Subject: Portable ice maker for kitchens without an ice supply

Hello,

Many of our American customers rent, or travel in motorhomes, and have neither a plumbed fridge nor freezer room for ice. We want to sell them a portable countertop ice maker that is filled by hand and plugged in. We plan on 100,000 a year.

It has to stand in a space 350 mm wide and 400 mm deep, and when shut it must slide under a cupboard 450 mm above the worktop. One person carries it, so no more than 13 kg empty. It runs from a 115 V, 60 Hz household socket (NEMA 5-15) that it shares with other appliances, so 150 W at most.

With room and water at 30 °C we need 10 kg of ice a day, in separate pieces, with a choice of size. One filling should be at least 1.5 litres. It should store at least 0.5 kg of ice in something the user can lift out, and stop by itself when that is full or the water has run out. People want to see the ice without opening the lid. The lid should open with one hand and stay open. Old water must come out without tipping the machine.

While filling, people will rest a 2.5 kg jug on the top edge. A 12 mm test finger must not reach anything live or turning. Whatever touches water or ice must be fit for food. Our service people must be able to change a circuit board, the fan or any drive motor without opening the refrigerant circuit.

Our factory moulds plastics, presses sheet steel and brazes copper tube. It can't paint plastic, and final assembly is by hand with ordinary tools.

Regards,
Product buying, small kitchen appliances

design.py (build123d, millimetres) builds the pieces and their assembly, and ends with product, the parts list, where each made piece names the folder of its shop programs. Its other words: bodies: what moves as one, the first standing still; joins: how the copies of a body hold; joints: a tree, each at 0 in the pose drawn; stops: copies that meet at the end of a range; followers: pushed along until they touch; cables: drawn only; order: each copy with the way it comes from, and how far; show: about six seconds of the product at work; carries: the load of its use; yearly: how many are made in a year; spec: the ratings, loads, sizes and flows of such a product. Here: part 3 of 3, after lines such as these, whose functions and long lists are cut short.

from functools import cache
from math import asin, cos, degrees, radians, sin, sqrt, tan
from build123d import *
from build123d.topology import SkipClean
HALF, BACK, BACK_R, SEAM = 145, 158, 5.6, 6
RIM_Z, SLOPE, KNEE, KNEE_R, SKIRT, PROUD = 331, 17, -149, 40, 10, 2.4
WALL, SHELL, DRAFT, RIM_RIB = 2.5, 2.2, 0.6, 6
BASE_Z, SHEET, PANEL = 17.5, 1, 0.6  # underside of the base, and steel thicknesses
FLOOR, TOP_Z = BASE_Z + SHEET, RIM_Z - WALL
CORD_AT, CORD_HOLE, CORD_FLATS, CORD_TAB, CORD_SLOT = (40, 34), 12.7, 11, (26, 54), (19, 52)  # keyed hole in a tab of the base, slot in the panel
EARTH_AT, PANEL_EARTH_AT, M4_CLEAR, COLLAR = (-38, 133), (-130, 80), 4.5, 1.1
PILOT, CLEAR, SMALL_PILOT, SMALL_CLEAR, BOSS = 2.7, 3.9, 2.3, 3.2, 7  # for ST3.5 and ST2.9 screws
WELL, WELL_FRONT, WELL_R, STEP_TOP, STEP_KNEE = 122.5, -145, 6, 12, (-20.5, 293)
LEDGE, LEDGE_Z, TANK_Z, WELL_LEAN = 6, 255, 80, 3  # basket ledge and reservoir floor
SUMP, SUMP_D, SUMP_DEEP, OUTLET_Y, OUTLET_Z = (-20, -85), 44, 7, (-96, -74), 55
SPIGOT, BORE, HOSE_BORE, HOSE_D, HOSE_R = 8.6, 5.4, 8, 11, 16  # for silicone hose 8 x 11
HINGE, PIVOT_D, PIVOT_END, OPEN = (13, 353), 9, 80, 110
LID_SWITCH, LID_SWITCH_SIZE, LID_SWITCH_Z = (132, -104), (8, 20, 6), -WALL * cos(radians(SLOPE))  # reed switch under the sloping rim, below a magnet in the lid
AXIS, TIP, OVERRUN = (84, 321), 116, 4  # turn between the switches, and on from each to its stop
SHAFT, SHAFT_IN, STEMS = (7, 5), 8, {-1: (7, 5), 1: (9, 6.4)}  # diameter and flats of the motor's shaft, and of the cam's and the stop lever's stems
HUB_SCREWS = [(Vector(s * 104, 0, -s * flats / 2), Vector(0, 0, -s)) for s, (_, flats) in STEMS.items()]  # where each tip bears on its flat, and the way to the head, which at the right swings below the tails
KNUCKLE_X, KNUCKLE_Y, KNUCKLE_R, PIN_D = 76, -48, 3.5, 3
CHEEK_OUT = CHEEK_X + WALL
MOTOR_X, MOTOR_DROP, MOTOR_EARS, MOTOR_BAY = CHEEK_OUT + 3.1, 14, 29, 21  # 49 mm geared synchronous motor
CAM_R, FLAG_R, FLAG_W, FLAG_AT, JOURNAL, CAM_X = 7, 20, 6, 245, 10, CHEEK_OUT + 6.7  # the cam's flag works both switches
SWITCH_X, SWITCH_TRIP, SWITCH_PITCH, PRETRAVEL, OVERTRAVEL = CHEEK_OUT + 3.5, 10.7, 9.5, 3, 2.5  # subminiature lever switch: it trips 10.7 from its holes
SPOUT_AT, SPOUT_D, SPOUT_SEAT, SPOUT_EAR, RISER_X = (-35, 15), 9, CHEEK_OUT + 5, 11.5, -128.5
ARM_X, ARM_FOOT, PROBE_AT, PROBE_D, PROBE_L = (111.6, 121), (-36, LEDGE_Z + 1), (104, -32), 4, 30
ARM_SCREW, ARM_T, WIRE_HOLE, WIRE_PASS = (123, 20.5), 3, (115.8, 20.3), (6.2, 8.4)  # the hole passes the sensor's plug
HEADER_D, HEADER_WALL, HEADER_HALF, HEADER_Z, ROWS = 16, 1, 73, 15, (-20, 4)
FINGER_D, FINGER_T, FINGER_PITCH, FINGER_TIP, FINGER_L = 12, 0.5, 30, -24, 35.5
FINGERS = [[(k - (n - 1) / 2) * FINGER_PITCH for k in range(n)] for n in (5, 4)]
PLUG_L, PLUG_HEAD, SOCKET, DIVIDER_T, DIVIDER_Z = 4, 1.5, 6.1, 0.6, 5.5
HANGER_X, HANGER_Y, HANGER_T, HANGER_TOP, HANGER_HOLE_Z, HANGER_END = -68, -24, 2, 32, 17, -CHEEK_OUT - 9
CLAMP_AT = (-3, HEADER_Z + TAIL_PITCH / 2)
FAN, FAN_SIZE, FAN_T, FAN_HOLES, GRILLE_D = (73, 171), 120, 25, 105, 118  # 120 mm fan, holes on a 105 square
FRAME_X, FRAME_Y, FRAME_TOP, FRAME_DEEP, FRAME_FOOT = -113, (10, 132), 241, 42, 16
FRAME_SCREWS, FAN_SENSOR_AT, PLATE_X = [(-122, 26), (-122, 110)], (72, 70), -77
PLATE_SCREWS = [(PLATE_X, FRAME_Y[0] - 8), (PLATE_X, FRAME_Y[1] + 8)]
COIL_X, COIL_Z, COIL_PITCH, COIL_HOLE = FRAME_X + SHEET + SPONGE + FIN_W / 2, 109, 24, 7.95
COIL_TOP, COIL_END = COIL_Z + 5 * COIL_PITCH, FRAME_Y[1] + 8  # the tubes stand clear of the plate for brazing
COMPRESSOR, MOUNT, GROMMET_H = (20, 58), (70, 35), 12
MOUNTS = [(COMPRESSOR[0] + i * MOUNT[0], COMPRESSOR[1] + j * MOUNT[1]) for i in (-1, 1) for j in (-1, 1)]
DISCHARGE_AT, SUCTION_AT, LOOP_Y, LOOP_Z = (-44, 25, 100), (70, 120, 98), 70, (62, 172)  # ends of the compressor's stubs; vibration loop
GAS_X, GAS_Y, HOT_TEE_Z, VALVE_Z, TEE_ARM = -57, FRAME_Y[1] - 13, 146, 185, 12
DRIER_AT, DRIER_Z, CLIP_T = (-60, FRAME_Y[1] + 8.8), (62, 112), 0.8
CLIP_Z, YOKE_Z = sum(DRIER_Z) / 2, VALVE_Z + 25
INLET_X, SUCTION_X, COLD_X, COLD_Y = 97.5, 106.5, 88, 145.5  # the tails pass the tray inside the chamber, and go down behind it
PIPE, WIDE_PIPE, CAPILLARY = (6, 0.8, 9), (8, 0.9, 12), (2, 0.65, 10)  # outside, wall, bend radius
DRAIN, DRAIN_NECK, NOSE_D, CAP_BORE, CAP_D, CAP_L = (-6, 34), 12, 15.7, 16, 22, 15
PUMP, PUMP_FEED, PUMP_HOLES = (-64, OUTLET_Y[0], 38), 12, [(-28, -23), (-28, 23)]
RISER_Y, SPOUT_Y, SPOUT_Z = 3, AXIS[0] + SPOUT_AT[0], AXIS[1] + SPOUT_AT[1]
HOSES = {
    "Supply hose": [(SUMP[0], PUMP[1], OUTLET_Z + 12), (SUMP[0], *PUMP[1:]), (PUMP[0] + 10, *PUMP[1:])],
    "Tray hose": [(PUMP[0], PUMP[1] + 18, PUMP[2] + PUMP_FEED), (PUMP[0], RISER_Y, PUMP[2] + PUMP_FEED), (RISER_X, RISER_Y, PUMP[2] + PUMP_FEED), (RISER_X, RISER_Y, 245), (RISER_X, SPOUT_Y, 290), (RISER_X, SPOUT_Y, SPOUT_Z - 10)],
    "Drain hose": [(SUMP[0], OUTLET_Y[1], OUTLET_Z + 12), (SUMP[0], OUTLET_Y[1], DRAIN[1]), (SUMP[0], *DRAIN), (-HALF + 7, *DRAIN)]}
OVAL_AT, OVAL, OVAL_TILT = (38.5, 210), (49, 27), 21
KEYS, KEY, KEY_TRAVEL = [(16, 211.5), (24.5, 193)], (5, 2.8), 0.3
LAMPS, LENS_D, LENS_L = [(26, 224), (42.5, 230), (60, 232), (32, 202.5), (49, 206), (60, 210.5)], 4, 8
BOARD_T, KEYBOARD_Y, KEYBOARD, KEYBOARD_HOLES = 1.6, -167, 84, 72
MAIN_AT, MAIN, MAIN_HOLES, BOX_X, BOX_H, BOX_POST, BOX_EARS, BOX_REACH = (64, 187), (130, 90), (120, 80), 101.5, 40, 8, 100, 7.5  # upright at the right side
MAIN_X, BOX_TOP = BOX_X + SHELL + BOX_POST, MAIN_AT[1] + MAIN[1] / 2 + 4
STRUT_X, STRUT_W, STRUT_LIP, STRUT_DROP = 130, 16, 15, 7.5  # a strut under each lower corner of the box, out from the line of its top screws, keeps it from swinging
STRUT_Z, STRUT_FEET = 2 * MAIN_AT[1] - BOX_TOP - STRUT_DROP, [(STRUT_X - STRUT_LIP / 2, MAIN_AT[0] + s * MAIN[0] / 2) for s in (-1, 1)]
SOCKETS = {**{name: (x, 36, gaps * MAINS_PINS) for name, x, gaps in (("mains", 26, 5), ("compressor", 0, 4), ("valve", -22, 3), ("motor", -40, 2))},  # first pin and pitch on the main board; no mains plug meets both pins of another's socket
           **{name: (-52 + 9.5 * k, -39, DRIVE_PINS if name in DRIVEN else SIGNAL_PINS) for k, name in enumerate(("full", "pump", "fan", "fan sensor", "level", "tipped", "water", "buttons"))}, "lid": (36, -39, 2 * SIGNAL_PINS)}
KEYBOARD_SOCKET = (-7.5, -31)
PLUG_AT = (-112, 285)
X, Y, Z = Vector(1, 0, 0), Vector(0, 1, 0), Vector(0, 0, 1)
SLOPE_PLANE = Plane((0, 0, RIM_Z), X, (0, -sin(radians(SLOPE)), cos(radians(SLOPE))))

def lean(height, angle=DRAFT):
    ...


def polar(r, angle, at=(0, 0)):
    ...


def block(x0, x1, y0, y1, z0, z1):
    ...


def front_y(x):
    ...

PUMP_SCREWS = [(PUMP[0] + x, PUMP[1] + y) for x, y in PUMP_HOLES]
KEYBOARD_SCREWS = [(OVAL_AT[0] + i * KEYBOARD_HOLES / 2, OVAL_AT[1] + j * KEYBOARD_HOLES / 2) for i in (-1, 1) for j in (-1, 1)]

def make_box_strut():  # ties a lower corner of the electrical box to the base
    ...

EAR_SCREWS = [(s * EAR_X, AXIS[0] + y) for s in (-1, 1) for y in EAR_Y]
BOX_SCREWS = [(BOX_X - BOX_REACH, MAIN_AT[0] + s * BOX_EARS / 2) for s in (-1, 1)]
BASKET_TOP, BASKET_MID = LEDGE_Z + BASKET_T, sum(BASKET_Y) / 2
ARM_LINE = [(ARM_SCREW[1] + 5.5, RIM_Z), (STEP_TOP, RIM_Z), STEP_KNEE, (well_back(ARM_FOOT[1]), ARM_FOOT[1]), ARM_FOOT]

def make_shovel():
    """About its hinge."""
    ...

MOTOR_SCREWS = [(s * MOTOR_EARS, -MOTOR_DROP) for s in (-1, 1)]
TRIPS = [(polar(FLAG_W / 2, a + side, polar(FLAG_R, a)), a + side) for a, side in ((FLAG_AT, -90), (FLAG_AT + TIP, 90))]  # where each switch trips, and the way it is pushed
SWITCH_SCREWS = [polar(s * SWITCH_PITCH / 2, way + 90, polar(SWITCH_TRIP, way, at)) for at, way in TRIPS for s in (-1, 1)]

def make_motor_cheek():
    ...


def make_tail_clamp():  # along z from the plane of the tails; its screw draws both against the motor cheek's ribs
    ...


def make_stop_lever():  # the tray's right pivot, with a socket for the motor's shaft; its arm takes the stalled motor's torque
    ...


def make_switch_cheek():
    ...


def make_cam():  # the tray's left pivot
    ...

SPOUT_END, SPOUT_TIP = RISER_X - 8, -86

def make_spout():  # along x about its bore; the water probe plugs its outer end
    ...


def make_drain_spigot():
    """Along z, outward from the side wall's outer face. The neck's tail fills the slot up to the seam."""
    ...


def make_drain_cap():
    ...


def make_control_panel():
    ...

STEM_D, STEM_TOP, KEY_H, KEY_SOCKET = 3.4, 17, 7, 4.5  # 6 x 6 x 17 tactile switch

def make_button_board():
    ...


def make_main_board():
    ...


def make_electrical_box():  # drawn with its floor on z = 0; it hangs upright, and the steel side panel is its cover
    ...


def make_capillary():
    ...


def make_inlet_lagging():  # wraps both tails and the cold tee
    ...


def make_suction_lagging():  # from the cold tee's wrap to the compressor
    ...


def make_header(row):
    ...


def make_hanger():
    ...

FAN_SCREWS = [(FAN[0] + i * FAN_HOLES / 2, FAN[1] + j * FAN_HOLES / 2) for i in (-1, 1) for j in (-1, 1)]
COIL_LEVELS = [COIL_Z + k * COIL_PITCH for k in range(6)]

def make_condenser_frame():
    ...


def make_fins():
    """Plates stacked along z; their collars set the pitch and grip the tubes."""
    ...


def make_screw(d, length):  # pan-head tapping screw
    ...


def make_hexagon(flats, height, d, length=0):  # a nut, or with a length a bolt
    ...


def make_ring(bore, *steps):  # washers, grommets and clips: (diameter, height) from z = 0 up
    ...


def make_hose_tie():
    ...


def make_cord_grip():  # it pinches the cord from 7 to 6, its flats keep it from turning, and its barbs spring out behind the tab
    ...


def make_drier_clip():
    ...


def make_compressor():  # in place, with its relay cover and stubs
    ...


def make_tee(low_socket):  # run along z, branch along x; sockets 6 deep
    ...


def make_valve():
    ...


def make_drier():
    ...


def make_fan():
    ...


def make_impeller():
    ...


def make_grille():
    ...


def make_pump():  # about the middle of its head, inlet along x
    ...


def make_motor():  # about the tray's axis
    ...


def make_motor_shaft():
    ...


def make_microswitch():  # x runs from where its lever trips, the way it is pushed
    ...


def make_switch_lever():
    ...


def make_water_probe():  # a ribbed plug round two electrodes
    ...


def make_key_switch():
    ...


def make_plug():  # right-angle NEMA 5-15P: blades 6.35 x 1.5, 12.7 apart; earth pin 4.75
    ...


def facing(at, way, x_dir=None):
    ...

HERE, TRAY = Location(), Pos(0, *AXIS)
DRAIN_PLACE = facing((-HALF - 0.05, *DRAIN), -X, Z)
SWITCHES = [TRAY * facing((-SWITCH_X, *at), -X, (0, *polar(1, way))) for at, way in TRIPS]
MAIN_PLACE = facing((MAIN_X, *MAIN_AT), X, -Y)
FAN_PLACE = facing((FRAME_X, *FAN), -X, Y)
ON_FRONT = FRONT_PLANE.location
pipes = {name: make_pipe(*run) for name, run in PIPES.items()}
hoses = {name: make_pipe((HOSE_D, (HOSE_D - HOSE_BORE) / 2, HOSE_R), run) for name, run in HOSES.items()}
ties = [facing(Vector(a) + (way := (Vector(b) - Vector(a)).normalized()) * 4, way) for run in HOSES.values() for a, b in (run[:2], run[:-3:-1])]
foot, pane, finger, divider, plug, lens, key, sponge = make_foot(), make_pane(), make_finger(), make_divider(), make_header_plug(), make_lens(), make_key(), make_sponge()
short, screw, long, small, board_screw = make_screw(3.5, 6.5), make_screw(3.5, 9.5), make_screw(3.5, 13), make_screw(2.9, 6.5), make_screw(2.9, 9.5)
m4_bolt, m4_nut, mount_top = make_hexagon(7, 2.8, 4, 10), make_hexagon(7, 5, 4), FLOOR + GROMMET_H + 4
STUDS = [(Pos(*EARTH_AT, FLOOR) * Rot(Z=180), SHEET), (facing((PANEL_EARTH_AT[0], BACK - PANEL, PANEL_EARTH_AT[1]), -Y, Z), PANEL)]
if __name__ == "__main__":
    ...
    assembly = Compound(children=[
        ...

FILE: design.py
        TRAY * Pos(Y=KNUCKLE_Y) * make_shovel(),  # Shovel-1
        *[TRAY * facing((s * (KNUCKLE_X - 9), KNUCKLE_Y, 0), X * s) * make_ring(0, (PIN_D, 18)) for s in (-1, 1)],  # Hinge pin
        TRAY * make_motor_cheek(),  # Motor cheek-1
        TRAY * make_switch_cheek(),  # Switch cheek-1

        *[Pos(*at, RIM_Z + WALL) * screw for at in EAR_SCREWS],  # Cheek screw

        TRAY * make_cam(),  # Cam-1
        *[TRAY * facing(at + way * 6.48, way) * small for at, way in HUB_SCREWS],  # Hub screw
        TRAY * make_stop_lever(),  # Stop lever-1
        TRAY * make_motor(),  # Motor-1
        TRAY * make_motor_shaft(),  # Motor shaft-1
        *[TRAY * facing((MOTOR_X + 1, *at), X) * small for at in MOTOR_SCREWS],  # Motor screw
        *[place * make_microswitch() for place in SWITCHES],  # Microswitch
        *[place * Pos(X=-out) * make_switch_lever() for place, out in zip(SWITCHES, (0, PRETRAVEL))],  # Switch lever
        *[TRAY * facing((-SWITCH_X - 6.4, *at), -X) * make_screw(2.2, 12) for at in SWITCH_SCREWS],  # Switch screw
        Pos(0, SPOUT_Y, SPOUT_Z) * make_spout(),  # Spout-1
        facing((-SPOUT_SEAT - 2, SPOUT_Y, SPOUT_Z + SPOUT_EAR), -X) * board_screw,  # Spout screw-1
        facing((SPOUT_END, SPOUT_Y, SPOUT_Z), X) * make_water_probe(),  # Water probe-1
        TRAY * Pos(0, ROWS[0], HEADER_Z) * make_header(0),  # Front header-1
        TRAY * Pos(0, ROWS[1], HEADER_Z) * make_header(1),  # Rear header-1
        *[TRAY * Pos(x, y, FINGER_TIP) * finger for y, row in zip(ROWS, FINGERS) for x in row],  # Finger
        *[TRAY * Pos(x, y, FINGER_TIP) * divider for y, row in zip(ROWS, FINGERS) for x in row],  # Divider
        *[TRAY * facing((s * HEADER_HALF, y, HEADER_Z), X * s) * plug for s in (-1, 1) for y in ROWS],  # Header plug
        TRAY * pipes["Header bend"],  # Header bend-1
        TRAY * make_hanger(),  # Hanger-1
        TRAY * facing((HANGER_END - HANGER_T, HANGER_Y, HANGER_HOLE_Z), -X) * board_screw,  # Hanger screw-1
        HERE * pipes["Inlet tail"],  # Inlet tail-1
        HERE * pipes["Suction tail"],  # Suction tail-1
        TRAY * facing((SUCTION_X, *CLAMP_AT), X, Y) * make_tail_clamp(),  # Tail clamp-1
        TRAY * facing((CHEEK_OUT, *CLAMP_AT), X) * make_screw(2.9, 13),  # Clamp screw-1
        HERE * make_inlet_lagging(),  # Inlet lagging-1
        HERE * make_suction_lagging(),  # Suction lagging-1
        HERE * make_compressor(),  # Compressor-1
        *[Pos(*at, FLOOR) * make_ring(9, (24, GROMMET_H), (14, GROMMET_H + 4)) for at in MOUNTS],  # Grommet
        *[Pos(*at, FLOOR) * make_ring(6.4, (9, GROMMET_H + 4)) for at in MOUNTS],  # Mount sleeve
        *[facing((*at, BASE_Z), -Z) * make_hexagon(10, 4, 6, 30) for at in MOUNTS],  # Mount bolt
        *[Pos(*at, mount_top) * make_ring(6.4, (18, 1.6)) for at in MOUNTS],  # Mount washer
        *[Pos(*at, mount_top + 1.6) * make_hexagon(10, 7, 6) for at in MOUNTS],  # Mount nut
        HERE * make_condenser_frame(),  # Condenser frame-1
        *[facing((*at, BASE_Z), -Z) * short for at in FRAME_SCREWS + PLATE_SCREWS],  # Frame screw
        facing((COIL_X, FRAME_Y[0] + SHEET + 0.4, (COIL_Z + COIL_TOP) / 2), Y, X) * make_fins(),  # Fins-1
        *[Pos(COIL_X, 0, z) * pipes["Hairpin"] for z in COIL_LEVELS[::2]],  # Hairpin
        *[Pos(COIL_X, 0, z) * pipes["Return bend"] for z in COIL_LEVELS[1:5:2]],  # Return bend
        *[facing((FRAME_X + SHEET, sum(FRAME_Y) / 2, z), X, Y) * sponge for z in (COIL_Z - 2, COIL_TOP + 2)],  # Sponge
        HERE * pipes["Discharge loop"],  # Discharge loop-1
        HERE * pipes["Discharge pipe"],  # Discharge pipe-1
        HERE * pipes["Liquid pipe"],  # Liquid pipe-1
        HERE * pipes["Bypass pipe"],  # Bypass pipe-1
        HERE * pipes["Suction pipe"],  # Suction pipe-1
        HERE * make_capillary(),  # Capillary-1
        Pos(GAS_X, GAS_Y, HOT_TEE_Z) * Rot(Z=90) * make_tee(SOCKET),  # Hot tee-1
        Pos(COLD_X, COLD_Y, VALVE_Z) * Rot(Z=180) * make_tee(CAPILLARY[0] + 0.1),  # Cold tee-1

        Pos(GAS_X, GAS_Y, VALVE_Z) * make_valve(),  # Valve-1
        Pos(*DRIER_AT, DRIER_Z[0]) * make_drier(),  # Drier-1
        Pos(*DRIER_AT, CLIP_Z) * make_drier_clip(),  # Drier clip-1
        *[facing((PLATE_X, FRAME_Y[1] + 2 * CLIP_T, z), Y) * screw for z in (CLIP_Z, YOKE_Z)],  # Plate screw
        FAN_PLACE * make_fan(),  # Fan-1
        FAN_PLACE * make_impeller(),  # Impeller-1
        FAN_PLACE * Pos(Z=FAN_T) * make_grille(),  # Grille-1
        *[facing((FRAME_X - FAN_T - 2, *at), -X) * make_screw(3.5, 32) for at in FAN_SCREWS],  # Fan screw
        facing((FRAME_X, *FAN_SENSOR_AT), -X, -Y) * (make_ring(CLEAR, (8, 0.8)) + block(3.5, 16, -2, 2, 0, 4)),  # Fan sensor-1
        facing((FRAME_X - 0.8, *FAN_SENSOR_AT), -X) * short,  # Sensor screw-1
        Pos(PUMP) * make_pump(),  # Pump-1
        *[facing((*at, BASE_Z), -Z) * m4_bolt for at in PUMP_SCREWS],  # Pump bolt
        *[Pos(*at, FLOOR + 2) * m4_nut for at in PUMP_SCREWS],  # Pump nut
        HERE * hoses["Supply hose"],  # Supply hose-1
        HERE * hoses["Tray hose"],  # Tray hose-1
        HERE * hoses["Drain hose"],  # Drain hose-1
        *[place * make_hose_tie() for place in ties],  # Hose tie
        DRAIN_PLACE * make_drain_spigot(),  # Drain spigot-1
        DRAIN_PLACE * Pos(Z=8.05) * Torus(7.25, 0.75),  # Drain seal-1
        DRAIN_PLACE * Pos(Z=2) * make_drain_cap(),  # Drain cap-1
        HERE * make_control_panel(),  # Control panel-1
        *[facing((x, front_y(x) + LENS_L - 0.6, z), -Y) * lens for x, z in LAMPS],  # Lens
        *[ON_FRONT * Pos(*at, STEM_TOP - KEY_SOCKET) * key for at in KEYS],  # Key
        *[ON_FRONT * Pos(at) * make_key_switch() for at in KEYS],  # Key switch
        *[ON_FRONT * Pos(*at, 1 + KEY_TRAVEL) * make_ring(0, (STEM_D, STEM_TOP - 1 - KEY_TRAVEL)) for at in KEYS],  # Key stem
        ON_FRONT * Pos(*OVAL_AT, -BOARD_T) * make_button_board(),  # Button board-1
        *[facing((x, KEYBOARD_Y + BOARD_T, z), Y) * board_screw for x, z in KEYBOARD_SCREWS],  # Button screw
        MAIN_PLACE * Pos(Z=-SHELL - BOX_POST) * make_electrical_box(),  # Electrical box-1
        *[facing((*at, BOX_TOP - WALL), -Z) * long for at in BOX_SCREWS],  # Box screw
        *[Pos(Y=y) * make_box_strut() for _, y in STRUT_FEET],  # Box strut
        *[facing((STRUT_X + SHEET, y, STRUT_Z), X) * screw for _, y in STRUT_FEET],  # Strut screw
        MAIN_PLACE * make_main_board(),  # Main board-1
        *[MAIN_PLACE * Pos(i * MAIN_HOLES[0] / 2, j * MAIN_HOLES[1] / 2, BOARD_T) * board_screw for i in (-1, 1) for j in (-1, 1)],  # Main screw
        *[place * Pos(Z=-sheet) * Rot(X=180) * m4_bolt for place, sheet in STUDS],  # Earth screw
        *[place * (make_ring(4.3, (9, 0.8)) + [block(-8, -3, -2, 2, 0, 0.8), block(-16, -8, -2, 2, 0, 3.5)]) for place, _ in STUDS],  # Earth lug
        *[place * Pos(Z=0.8) * m4_nut for place, _ in STUDS],  # Earth nut
        facing((CORD_AT[0], BACK - PANEL, CORD_AT[1]), -Y, X) * make_cord_grip(),  # Cord grip-1
        Pos(PLUG_AT) * make_plug(),  # Plug-1
    ])


# ---- The product

def copies(name, *numbers):
    return [f"{name}-{k}" for k in (numbers if len(numbers) > 1 else range(1, numbers[0] + 1))]


def made(material, finish, *names):
    return {name: {"folder": name.lower().replace(" ", "_"), "material": material, "finish": finish} for name in names}


def bought(what, finish, material, grams, *names, **more):
    return {name: {"bought": what, "finish": finish, "material": material, **({"grams": grams} if name == names[0] else {}), **more} for name in names}


def put(names, way=Z, travel=40, **more):
    return {"put": [names] if isinstance(names, str) else names, "from": list(way), "travel": travel, **more}


def steer(name, *path):
    return {"put": [name], "path": path}


def hinge(name, on, moves, at, **more):
    return {"name": name, "type": "hinge", "on": on, "moves": moves, "at": at, "axis": [1, 0, 0], **more}


def slide(name, at, axis, span, **more):
    return {"name": name, "type": "slide", "on": "cabinet", "moves": name, "at": at, "axis": axis, "range": span, **more}


def cable(d, colour, *points):
    ways = [(Vector(points[min(k + 1, len(points) - 1)]) - Vector(points[max(k - 1, 0)])).normalized() for k in range(len(points))]
    return {"d": d, "finish": f"{colour} plastic", "through": [["cabinet", list(at), list(way)] for at, way in zip(points, ways)]}


def pad(name, pin=0, out=0):
    x, y, pitch = SOCKETS[name]
    return MAIN_X + BOARD_T + out, MAIN_AT[0] - x - pin * pitch, MAIN_AT[1] - y


def leads(name, d, route, *ends):
    """Both cores from a socket of the main board to the two terminals of a part."""
    beside = lambda k: [tuple(Vector(at) + Vector(1, 1, 0.5) * d * (k - 0.5) * 0.7) for at in route]
    return [cable(d, ("red", "blue")[k], pad(name, k), pad(name, k, 17), *beside(k), end) for k, end in enumerate(ends)]


CORD_END, LUG, RELAY_X = (CORD_AT[0], BACK - 16, CORD_AT[1]), (EARTH_AT[0] + 16, EARTH_AT[1], FLOOR + 2), COMPRESSOR[0] + 92
OUT_BELOW, OUT_AHEAD = [(136, 74, 145), (136, 74, 132)], [(136, 22, 225), (136, 4, 224), (136, -9, 223)]
BEHIND_TANK = [*OUT_AHEAD, (130, -10, 208), (112, -9.5, 197), (85, -7, 193), (-45, 0, 192)]
UNDER_COIL, OVER_FAN = [*BEHIND_TANK, (-66, 2, 170), (-72, 0, 120), (-92, 2, 86), (-117, 5, 84)], [*BEHIND_TANK, (-100, 1, 193), (-117, 4, 205), (-118, 8, 232), (-126, 35, 242)]
IN_ARM = [(WIRE_HOLE[0], *tuple(leg @ t + (leg % t).cross(Z) * 0.7)[:2]) for leg in Polyline(ARM_LINE[1:]).edges() for t in (0.1, 0.5, 0.9)]
TERMINALS = [[(-SWITCH_X - 3.2, *polar(k, way + 90, polar(SWITCH_TRIP + 6.9, way, (AXIS[0] + y, AXIS[1] + z)))) for k in (-8, 0)] for (y, z), way in TRIPS]
CABLES = [
    cable(7, "black", (PLUG_AT[0] + 34, PLUG_AT[1], 6), (PLUG_AT[0] + 60, PLUG_AT[1], 5), (10, 260, 4), (CORD_AT[0], 215, 20), (CORD_AT[0], BACK + 25, CORD_AT[1]), (CORD_AT[0], BACK + 5, CORD_AT[1]), CORD_END),  # the cord is 1.5 m long
    *leads("mains", 2, [*OUT_BELOW, (134, 92, 92), (116, 119, 52), (62, 126, 36), (44, 133, 34)], CORD_END, CORD_END),
    cable(2, "green", CORD_END, (35, 134, 45), (30, 135, 145), (10, 135, 160), (-10, 135, 145), (-10, 134, 35), LUG),  # its slack makes it the last core to come taut
    cable(2, "green", LUG, (-8, 130, 24), (40, 122, 26), (105, 112, 42), (RELAY_X + 10, 72, 80), (RELAY_X, 70, 85)),
    cable(2, "green", LUG, (-20, 137, 27), (-28, 147, 31), (-50, 152, 33), (-108, 151, 34), (-120, 145, 60), (-120, 144, 190), (-128, 144, 202), (-137, 144, 190), (-137, 146, 58), (PANEL_EARTH_AT[0], BACK - 2.5, PANEL_EARTH_AT[1] - 16)),  # long enough to take the panel off
    cable(2, "green", (RELAY_X, 70, 85), (RELAY_X + 10, 80, 90), (127, 136, 122), (127, 143, 150), (127, 142, 240), (126, 120, 256), (125, 82, 266), (125, 77, AXIS[1] - MOTOR_DROP - 23.4)),
    *leads("compressor", 2, [*OUT_BELOW, (RELAY_X + 14, 60, 110)], (RELAY_X, 52, 105), (RELAY_X, 62, 105)),
    *leads("valve", 2, [*OUT_BELOW, (118, 98, 127), (95, 108, 134), (80, 110, 170), (55, 108, 202), (-25, GAS_Y - 3, YOKE_Z)], *[(GAS_X + 13, GAS_Y + k, YOKE_Z) for k in (-4, 4)]),
    *leads("motor", 2, [*OUT_BELOW, (137, 95, 124), (137, 132, 124), (135, 142, 150), (135, 141, 240), (133, 120, 254), (130, AXIS[0] + 4, 268)], *[(130, AXIS[0] + k, AXIS[1] - MOTOR_DROP - 24.4) for k in (-2, 2)]),
    *leads("pump", 1.3, [*BEHIND_TANK, (-62, -3, 170), (-72, -9, 70), (-90, -30, 56), (-122, -70, 42), (-122, PUMP[1], PUMP[2])], *[(PUMP[0] - 48, PUMP[1] + k, PUMP[2]) for k in (-3, 3)]),
    *leads("fan", 1.3, [*UNDER_COIL, (-118, 7, 118)], *[(FRAME_X - 4 - k, FAN[0] - FAN_SIZE / 2, 128) for k in (0, 2)]),
    *leads("fan sensor", 1, [*UNDER_COIL, (-118, 35, 72)], *[(FRAME_X - 2, FAN_SENSOR_AT[0] - 16, FAN_SENSOR_AT[1] + k) for k in (-1, 1)]),
    *leads("level", 1.3, [*OVER_FAN, (-130, 70, 262), (-132, 64, 298), (-129, 58, 316)], *TERMINALS[0]),
    *leads("tipped", 1.3, [*OVER_FAN, (-130, 95, 262), (-133, 106, 318), (-130, 107, 345)], *TERMINALS[1]),
    *leads("water", 1, [*OVER_FAN, (-138, 64, 268), (-139, 60, 318), (-140.7, 54, 334)], *[(SPOUT_END - 3, SPOUT_Y + k, SPOUT_Z) for k in (-1.5, 1.5)]),
    *leads("full", 0.8, [*OUT_AHEAD, (138, -10, 238), (134, 6, 256), (126, 19, 282), (WIRE_HOLE[0] + 1, WIRE_HOLE[1], 306), (*WIRE_HOLE, 324), (WIRE_HOLE[0], WIRE_HOLE[1] - 3.5, RIM_Z + 0.6), (WIRE_HOLE[0], STEP_TOP + 1, RIM_Z + 0.7),
                         *IN_ARM, (114, -39.5, ARM_FOOT[1] + 5)], *[(PROBE_AT[0] + k, PROBE_AT[1], ARM_FOOT[1] + ARM_T + 1) for k in (-0.6, 0.6)]),
    *leads("lid", 1, [*OUT_AHEAD[1:], (137.5, -18, 245), (137.5, -34, 278), (136.5, -50, 300), (134.5, -64, 303.5), (132.5, -77, 301)],
           *[tuple(SLOPE_PLANE.from_local_coords(Vector(LID_SWITCH[0] + k, LID_SWITCH[1] + LID_SWITCH_SIZE[1] / 2, LID_SWITCH_Z - LID_SWITCH_SIZE[2] / 2))) for k in (-1.5, 1.5)]),
    cable(4, "grey", pad("buttons", 3), pad("buttons", 3, 17), *OUT_AHEAD, (135, -30, 208), (135, -80, 175), (134, -145, 160), (110, -162, 152), (55, -168, 148),
          (OVAL_AT[0], KEYBOARD_Y - 3, OVAL_AT[1] - KEYBOARD / 2 - 6), (OVAL_AT[0], KEYBOARD_Y - 2, OVAL_AT[1] + KEYBOARD_SOCKET[1]))]

SCREWS = {"3.5x6.5": ["Panel", "Stay", "Frame", "Sensor"], "3.5x9.5": ["Foot", "Front", "Liner", "Cheek", "Stiffener", "Plate", "Strut"], "3.5x13": ["Cover", "Box", "Tank"], "3.5x32": ["Fan"],
          "2.9x6.5": ["Hub", "Motor"], "2.9x9.5": ["Arm", "Hanger", "Spout", "Button", "Main"], "2.9x13": ["Clamp"], "2.2x12": ["Switch"]}
DAMP = ("Hub", "Arm", "Liner", "Hanger", "Clamp", "Spout")  # these screws are stainless
BRAZED = [("Discharge loop-1", "Compressor-1"), ("Hot tee-1", "Discharge loop-1"), ("Valve-1", "Hot tee-1"), ("Discharge pipe-1", "Hot tee-1"), ("Discharge pipe-1", "Hairpin-3"),
          *[(f"Return bend-{k}", f"Hairpin-{k + j}") for k in (1, 2) for j in (0, 1)], ("Liquid pipe-1", "Hairpin-1"), ("Drier-1", "Liquid pipe-1"),
          ("Capillary-1", "Drier-1"), ("Capillary-1", "Cold tee-1"), ("Bypass pipe-1", "Valve-1"), ("Cold tee-1", "Bypass pipe-1"), ("Inlet tail-1", "Cold tee-1"),
          ("Suction tail-1", "Suction pipe-1"), ("Suction pipe-1", "Compressor-1"), ("Capillary-1", "Suction pipe-1")]
HEADERS = [name for name, row in zip(("Front header-1", "Rear header-1"), FINGERS) for _ in row]  # of each finger
EVAPORATOR = [*[(f"Finger-{k}", mate) for k in range(1, 10) for mate in (HEADERS[k - 1], f"Divider-{k}")], *zip(copies("Divider", 9), HEADERS), *zip(copies("Header plug", 4), ["Front header-1", "Rear header-1"] * 2),
              ("Header bend-1", "Header plug-1"), ("Header bend-1", "Header plug-2"), ("Inlet tail-1", "Header plug-3"), ("Suction tail-1", "Header plug-4"), ("Hanger-1", "Front header-1")]
HOSE_ENDS = list(zip([f"{name}-1" for name in HOSES for _ in range(2)], ["Tank-1", "Pump-1", "Pump-1", "Spout-1", "Tank-1", "Drain spigot-1"]))
PRESSED = [*HOSE_ENDS, *[(pin, held) for pin in copies("Hairpin", 3) for held in ("Fins-1", "Condenser frame-1")],
           ("Hinge pin-1", "Tray-1"), ("Hinge pin-2", "Tray-1"), ("Water probe-1", "Spout-1"), ("Strainer-1", "Tank-1"),
           ("Key-1", "Key stem-1"), ("Key-2", "Key stem-2")]

product = {
    "name": "Portable countertop ice maker",
    "yearly": 100000,
    "pieces": {
        **made("galvanised steel DX51D", "zinc steel", "Base", "Rear stiffener", "Tank stay", "Box strut", "Condenser frame"),
        **made("steel DC01", "white paint", "Rear panel"),
        **made("ABS", "white plastic", "Front panel", "Tank", "Rear cover", "Cover liner", "Lid", "Lid liner", "Tray", "Shovel", "Motor cheek", "Switch cheek", "Sensor arm"),
        **made("ABS", "light grey plastic", "Control panel"),
        **made("TPE", "dark grey plastic", "Key"),
        **made("TPE", "white rubber", "Strainer"),
        **made("ABS V0", "black plastic", "Electrical box"),
        **made("PP", "white plastic", "Basket", "Spout", "Drain spigot", "Drain cap"),
        **made("acetal (POM)", "white plastic", "Cam", "Stop lever", "Tail clamp"),
        **made("SAN", "clear", "Pane", "Lens"),
        **made("rubber NR", "black rubber", "Foot"),
        **made("foam", "light grey plastic", "Jacket"),
        **made("foam", "black rubber", "Sponge"),
        **made("copper", "nickel", "Front header", "Rear header", "Finger", "Divider", "Header plug", "Header bend", "Inlet tail", "Suction tail"),
        **made("stainless steel 304", "nickel", "Hanger"),
        **made("copper", "copper", "Hairpin", "Return bend", "Discharge loop", "Discharge pipe", "Liquid pipe", "Bypass pipe", "Suction pipe", "Capillary"),
        **made("aluminium 1050-H14", "aluminium", "Fins"),
        **made("FR4", "green plastic", "Main board", "Button board"),
        **{f"{name} screw": {"bought": f"TAPPING {size}", **({"material": "stainless steel 304"} if name in DAMP else {})} for size, names in SCREWS.items() for name in names},
        "Mount bolt": {"bought": "ISO4017 M6x30"}, "Mount nut": {"bought": "ISO7040 M6"}, "Earth screw": {"bought": "ISO4017 M4x10"}, "Earth nut": {"bought": "ISO10511 M4"},
        "Pump bolt": {"bought": "ISO4017 M4x10"}, "Pump nut": {"bought": "ISO10511 M4"},
        "Drain seal": {"bought": "ORING 13x1.5", "material": "silicone"}, "Friction ring": {"bought": "ORING 9x2", "material": "silicone"},
        **bought("stainless grooved pin ISO 8743 3 x 18", "stainless steel", "stainless steel 304", 1, "Hinge pin"),
        **bought("spacer sleeve 6.4 x 9 x 16", "zinc steel", "steel", 4, "Mount sleeve"),
        **bought("wide washer 6.4 x 18 x 1.6", "zinc steel", "steel", 3, "Mount washer"),
        **bought("hermetic compressor R134a 115 V 100 W with start relay and overload protector", "black paint", "steel", 5200, "Compressor"),
        **bought("compressor grommet 24 x 16", "black rubber", "rubber NR", 6, "Grommet"),
        **bought("solenoid valve 115 V 5 W, normally shut, for hot gas", "brass", "brass", 130, "Valve"),
        **bought("filter-drier 16 x 50", "copper", "copper", 20, "Drier"),
        **bought("copper tee 6 x 6 x 6", "copper", "copper", 5, "Hot tee"),
        **bought("copper tee 6 x 2 x 6", "copper", "copper", 5, "Cold tee"),
        **bought("fan 120 x 120 x 25, 12 V 2.4 W", "black plastic", "PBT-GF30", 70, "Fan", "Impeller"),
        **bought("wire fan guard 120", "black paint", "steel", 45, "Grille"),
        **bought("centrifugal water pump 12 V 3 W, 1.5 L/min", "black plastic", "PP", 90, "Pump"),
        **bought("geared synchronous motor 115 V 4 W, 3 rpm, 1 N m, self-locking, reversing when stalled", "zinc steel", "steel", 100, "Motor", "Motor shaft"),
        **bought("lever microswitch 20 x 10 x 6.4", "black plastic", "PBT-GF30", 2, "Microswitch", "Switch lever"),
        **bought("reed switch in a block 20 x 8 x 6, shut by 2.5 mT and open again by 1.3 mT", "black plastic", "PBT-GF30", 2, "Lid switch"),
        **bought("ferrite bar magnet 20 x 6 x 3, magnetised lengthwise", "black paint", "steel", 2, "Lid magnet"),
        **bought("tactile switch 6 x 6 x 17", "black plastic", "PA6", 0.3, "Key switch", "Key stem"),
        **bought("NTC thermistor probe 10k, 4 x 30", "stainless steel", "stainless steel 304", 2, "Full sensor"),
        **bought("NTC thermistor 10k with ring lug", "tin", "copper", 2, "Fan sensor"),
        **bought("two-pole water probe in a barbed plug", "black rubber", "silicone", 1, "Water probe"),
        **{k: v for name, grams in zip(HOSES, (4, 26, 12)) for k, v in bought("preformed silicone hose 8 x 11", "white rubber", "silicone", grams, name, flexible=True, tube=HOSE_D).items()},
        **bought("cable tie 2.5 x 100, as hose clamp", "white plastic", "PA6", 0.1, "Hose tie", flexible=True),
        **bought("self-adhesive rubber foam wrap, 7.5 thick", "black rubber", "foam", 5, "Inlet lagging"),
        **bought("slit self-adhesive foam pipe insulation 8 x 21", "black rubber", "foam", 4, "Suction lagging"),
        **bought("P-clip 16 x 12", "zinc steel", "steel", 6, "Drier clip"),
        **bought("toothed ring terminal M4", "tin", "copper", 1, "Earth lug"),
        **bought("strain relief bushing, cord grip for 7 mm cord, 12.7 x 11 hole", "black plastic", "PA6", 2, "Cord grip"),
        **bought("mains plug NEMA 5-15P, right-angle", "black plastic", "PVC", 40, "Plug")},
    "bodies": {"cabinet": ["Base-1"], "lid": ["Lid-1", "Lid liner-1", "Lid magnet-1", *copies("Pane", 2), *copies("Friction ring", 2)],
               "tray": ["Tray-1", "Cam-1", *copies("Hub screw", 2), "Motor shaft-1", "Stop lever-1", *copies("Hinge pin", 2)], "shovel": ["Shovel-1"],
               "fan": ["Impeller-1"], "basket": ["Basket-1"], "drain": ["Drain cap-1"], "level switch": ["Switch lever-1"], "tipped switch": ["Switch lever-2"],
               "size key": ["Key-1", "Key stem-1"], "power key": ["Key-2", "Key stem-2"]},
    "joins": [*[[*pair, "solder"] for pair in BRAZED],
              *[[*pair, "braze"] for pair in EVAPORATOR],
              *[[*pair, "press"] for pair in PRESSED],  # the hairpins slide in loose and are then expanded by a mandrel
              *[[clip, hose, "clamp"] for clip, (hose, _) in zip(copies("Hose tie", 6), HOSE_ENDS)],
              ["Cord grip-1", "Base-1", "snap"], ["Pane-1", "Lid-1", "glue"], ["Pane-2", "Lid liner-1", "glue"],  # the panes are solvent-bonded
              ["Lid liner-1", "Lid-1", "glue"],  # solvent-bonded too
              ["Lid magnet-1", "Lid liner-1", "glue"], ["Lid switch-1", "Tank-1", "glue"],
              ["Full sensor-1", "Sensor arm-1", "glue"], *[[lens, "Control panel-1", "glue"] for lens in copies("Lens", 6)],  # potted; solvent-bonded
              ["Jacket-1", "Tank-1", "glue"], *[[sponge, "Condenser frame-1", "glue"] for sponge in copies("Sponge", 2)],
              ["Inlet lagging-1", "Inlet tail-1", "glue"], ["Suction lagging-1", "Suction pipe-1", "glue"], ["Drier clip-1", "Drier-1", "clamp"],
              *[[switch, "Button board-1", "solder"] for switch in copies("Key switch", 2)]],

    "joints": [hinge("lid", "cabinet", "lid", [0, *HINGE], range=[0, OPEN], holds_by=["Friction ring-1", "Rear cover-1"]),  # a ring rubs on each side of the tongue
               hinge("tray", "cabinet", "tray", [0, *AXIS], range=[-OVERRUN, TIP + OVERRUN], holds_by=["Motor-1", "Motor shaft-1"]),
               hinge("shovel", "tray", "shovel", [0, AXIS[0] + KNUCKLE_Y, AXIS[1]], range=[-145, 0]),
               hinge("fan", "cabinet", "fan", [FRAME_X, *FAN]),
               slide("basket", [0, BASKET_MID, LEDGE_Z], [0, 0, 1], [0, 420], loose=True),  # lifted right out
               slide("drain", [-HALF, *DRAIN], [-1, 0, 0], [0, 25], loose=True, holds_by=["Drain seal-1", "Drain cap-1"]),
               *[slide(name, [-CAM_X, AXIS[0] + y, AXIS[1] + z], [0, *polar(1, way)], [-pressed, PRETRAVEL + OVERTRAVEL - pressed])
                 for name, ((y, z), way), pressed in zip(("level switch", "tipped switch"), TRIPS, (PRETRAVEL, 0))],
               *[slide(name, [x, KEYBOARD_Y, z], [0, 1, 0], [0, KEY_TRAVEL], holds_by="hand") for name, (x, z) in zip(("size key", "power key"), KEYS)]],  # the switches' own domes return the keys
    "stops": [{"joint": "lid", "at": 0, "between": ["Lid-1", "Rear cover-1"]}, {"joint": "lid", "at": OPEN, "between": ["Lid liner-1", "Tank-1"]},
              *[{"joint": "tray", "at": at, "between": ["Stop lever-1", "Motor cheek-1"]} for at in (-OVERRUN, TIP + OVERRUN)], {"joint": "shovel", "at": 0, "between": ["Shovel-1", "Tray-1"]}],
    "followers": [{"joint": "shovel", "between": ["Shovel-1", "Tank-1"], "toward": 1},
                  {"joint": "level switch", "between": ["Switch lever-1", "Cam-1"], "toward": -1}, {"joint": "tipped switch", "between": ["Switch lever-2", "Cam-1"], "toward": -1}],
    "cables": CABLES,
    "carries": [{"on": ["Tank-1"], "newtons": 25}, {"on": ["Basket-1"], "newtons": 10}],
    "spec": {"volts": 115, "watts": 120, "size": [None, None, 565], "grams": 11000, "mates": [["Condenser frame-1", "holes 105"]],
             "work": [{"drive": "tray", "by": "motor", "out": "tray", "travel": TIP + 2 * OVERRUN, "newtons": 300, "rated": 1000}], "hot": {"Compressor-1": 80, "Discharge loop-1": 80, "Discharge pipe-1": 80},
             "loads": [{"on": "Main board-1", "newtons": 30, "way": [-1, 0, 0], "at": list(pad("valve"))}],  # a mains plug is pushed home
             "flows": [{"of": "water", "bar": 0.15, "in": [*SUMP, TANK_Z - 4], "out": [SPOUT_TIP - 4.5, SPOUT_Y, SPOUT_Z - 3], "bore": 5},
                       {"of": "water", "bar": 0.02, "in": [SUMP[0], OUTLET_Y[1], OUTLET_Z + 5], "out": [-HALF - 10, *DRAIN], "bore": 5},  # up to the cap
                       {"of": "refrigerant gas", "bar": 12, "in": [GAS_X, GAS_Y, HOT_TEE_Z - 15], "out": [SUCTION_AT[0], SUCTION_AT[1] - 3, SUCTION_AT[2]], "bore": 4}]},  # through the open valve and the evaporator
    "order": [
        put("Base-1"), put(copies("Foot", 4), -Z), put(copies("Foot screw", 4), -Z),
        put(copies("Grommet", 4)), put(copies("Mount sleeve", 4)), put(copies("Mount bolt", 4), -Z), put("Compressor-1"), put(copies("Mount washer", 4), Z, 20), put(copies("Mount nut", 4), Z, 20),
        put("Earth screw-1", -Z), put("Earth lug-1", Z, 12), put("Earth nut-1", Z, 12),
        steer("Discharge loop-1", [-8, 0, 0], [0, 0, 140]), steer("Suction pipe-1", [0, 7, 0], [0, 0, 160]), put("Capillary-1", Z, 140),
        {"group": "condenser", "steps": [put("Condenser frame-1"), put("Fins-1", X, 50), put(copies("Hairpin", 3), -Y, 160), put(copies("Return bend", 2), Y),
                                         put("Liquid pipe-1", Y), put("Drier-1", -Z, 70), steer("Drier clip-1", [0, 0, -45], [30, 0, 0]), put("Plate screw-1", Y),
                                         put("Valve-1", Z, 110), put("Plate screw-2", Y), steer("Hot tee-1", [0, 0, -8], [30, 0, 0]), put("Discharge pipe-1", Y), put("Bypass pipe-1", X), put("Cold tee-1", X)]},
        put("@condenser", Z, 240), put(copies("Frame screw", 4), -Z),
        put("Sponge-2"), steer("Sponge-1", [0, 0, -15], [33, 0, 0], [0, 0, 160]), put("Fan sensor-1", -X), put("Sensor screw-1", -X),
        put("Pump-1"), put(copies("Pump bolt", 2), -Z), put(copies("Pump nut", 2), Z, 12),
        steer("Rear stiffener-1", [0, 0, 13], [0, 40, 0]), put(copies("Stiffener screw", 1, 2), -Z),
        {"group": "tank", "steps": [put("Tank-1"), put("Lid switch-1", -Z), put("Strainer-1", Z, 270), put("Jacket-1", -Z, 270), put("Tank stay-1", -Z), put(copies("Tank screw", 2), -Z)]},
        steer("@tank", [0, 0, 9], [0, -5, 0], [0, 0, 280]), put(copies("Stiffener screw", 3, 4)), put(copies("Stay screw", 2), -Z),
        {"group": "drive", "steps": [put("Tray-1"), put("Shovel-1", -Y), put("Hinge pin-1", -X), put("Hinge pin-2", X), put("Motor cheek-1", X), put("Stop lever-1", X),
                                     put("Switch cheek-1", -X), put("Cam-1", -X), put("Hub screw-1"), put("Hub screw-2", -Z),
                                     put(["Microswitch-1", "Switch lever-1"], -X), put(["Microswitch-2", "Switch lever-2"], -X),
                                     put(copies("Switch screw", 4), -X), put("Spout-1", -X, 50), put("Spout screw-1", -X), put("Water probe-1", -X)]},
        put("@drive", Z, 60), put(copies("Cheek screw", 4)),
        {"group": "evaporator", "steps": [put("Front header-1"), put("Hanger-1", -X), put("Rear header-1"), put(copies("Divider", 9), Z, 50), put(copies("Finger", 9), -Z),
                                          put(copies("Header plug", 1, 2), -X, 10), put(copies("Header plug", 3, 4), X),
                                          steer("Header bend-1", [-10, 0, 0], [0, 0, -40]), put("Inlet tail-1", X, 80), put("Suction tail-1", X, 50)]},
        put("@evaporator", Z, 240), put("Hanger screw-1", -X), steer("Tail clamp-1", [-10, 0, 0], [0, 0, 40]), put("Clamp screw-1", X),
        # the circuit is now leak-tested, evacuated and charged; the refrigerant is no piece
        put("Inlet lagging-1", in_place="opened"), put("Suction lagging-1", in_place="opened"),
        {"put": ["Motor-1", "Motor shaft-1"], "path": [[SHAFT_IN + 0.4, 0, 0], [0, 0, -14], [40, 0, 0]]}, put(copies("Motor screw", 2), X),  # the motor comes off again with the circuit shut
        {"group": "box", "steps": [put("Electrical box-1"), put("Main board-1", X), put(copies("Main screw", 4), X)]}, put("@box", X, 70), {"put": copies("Box screw", 2), "path": [[0, 0, -115], [70, 0, 0]]},
        *[steer(name, [0, s * 14, 0], [0, 0, 8], [40, 0, 0]) for name, s in zip(copies("Box strut", 2), (-1, 1))], put(copies("Stay screw", 3, 4), -Z), put(copies("Strut screw", 2), X),
        {"group": "sensor", "steps": [put("Sensor arm-1"), put("Full sensor-1")]}, put("@sensor", Z, 110), put("Arm screw-1"), put("Cord grip-1", Y),
        {"group": "liner", "steps": [put("Lid liner-1"), put("Lid magnet-1", Y)]},
        {"group": "lid", "steps": [put("Lid-1"), put("Pane-1", -Y), put("Pane-2", -Y), put("@liner", -Y), put("Friction ring-1", -X), put("Friction ring-2", X)]},
        {"group": "top", "steps": [put("Rear cover-1"), put("@lid", -Z, 60, turn={"at": [0, *HINGE], "axis": [1, 0, 0], "angle": OPEN}), put("Cover liner-1", -Z), put(copies("Liner screw", 2), -Z)]},
        put("@top"), *[steer(name, [0, 0, -32], way) for name, way in zip(copies("Cover screw", 4), ([-40, 0, 0], [40, 0, 0], [0, 40, 0], [0, 40, 0]))],
        *[put(f"{name}-1", in_place="threaded") for name in HOSES],  # each is flexed and pushed over its two barbs
        *[put(clip, in_place="tied") for clip in copies("Hose tie", 6)],
        {"group": "buttons", "steps": [put("Button board-1"), *[put([f"Key switch-{k}", f"Key stem-{k}"], -Y) for k in (1, 2)], put(copies("Key", 2), -Y)]},
        {"group": "front", "steps": [put("Front panel-1"), put("Control panel-1", Y), put(copies("Lens", 6), -Y), put("@buttons", Y), put(copies("Button screw", 4), Y)]},
        steer("@front", [0, 0, -9], [0, -210, -lean(210, SLOPE)]), put(copies("Front screw", 2), -Z),
        steer("Drain spigot-1", [0, 25, 0], [-40, 0, 0]), put("Drain seal-1", -X), put("Drain cap-1", -X),
        put(["Fan-1", "Impeller-1"], -X), put("Grille-1", -X), put(copies("Fan screw", 4), -X),
        {"group": "back", "steps": [put("Rear panel-1"), put("Earth screw-2", Y), put("Earth lug-2", -Y), put("Earth nut-2", -Y)]},
        steer("@back", [0, 0, -9], [0, 180, 0]), put(copies("Panel screw", 4), -Z), put(copies("Panel screw", 5, 6), Y), put("Basket-1", Z, 180), put("Plug-1")],
    "show": [{"move": {"power key": KEY_TRAVEL}, "seconds": 0.3}, {"move": {"power key": 0}, "light": True, "seconds": 0.3}, {"move": {"fan": 1080}, "seconds": 1, "steady": True},
             {"move": {"tray": TIP, "fan": 2160}, "seconds": 1.5}, {"move": {"tray": 0, "fan": 3240}, "seconds": 1.5}, {"move": {"lid": OPEN}, "seconds": 1}, {"move": {"lid": 0}, "seconds": 1}],
}
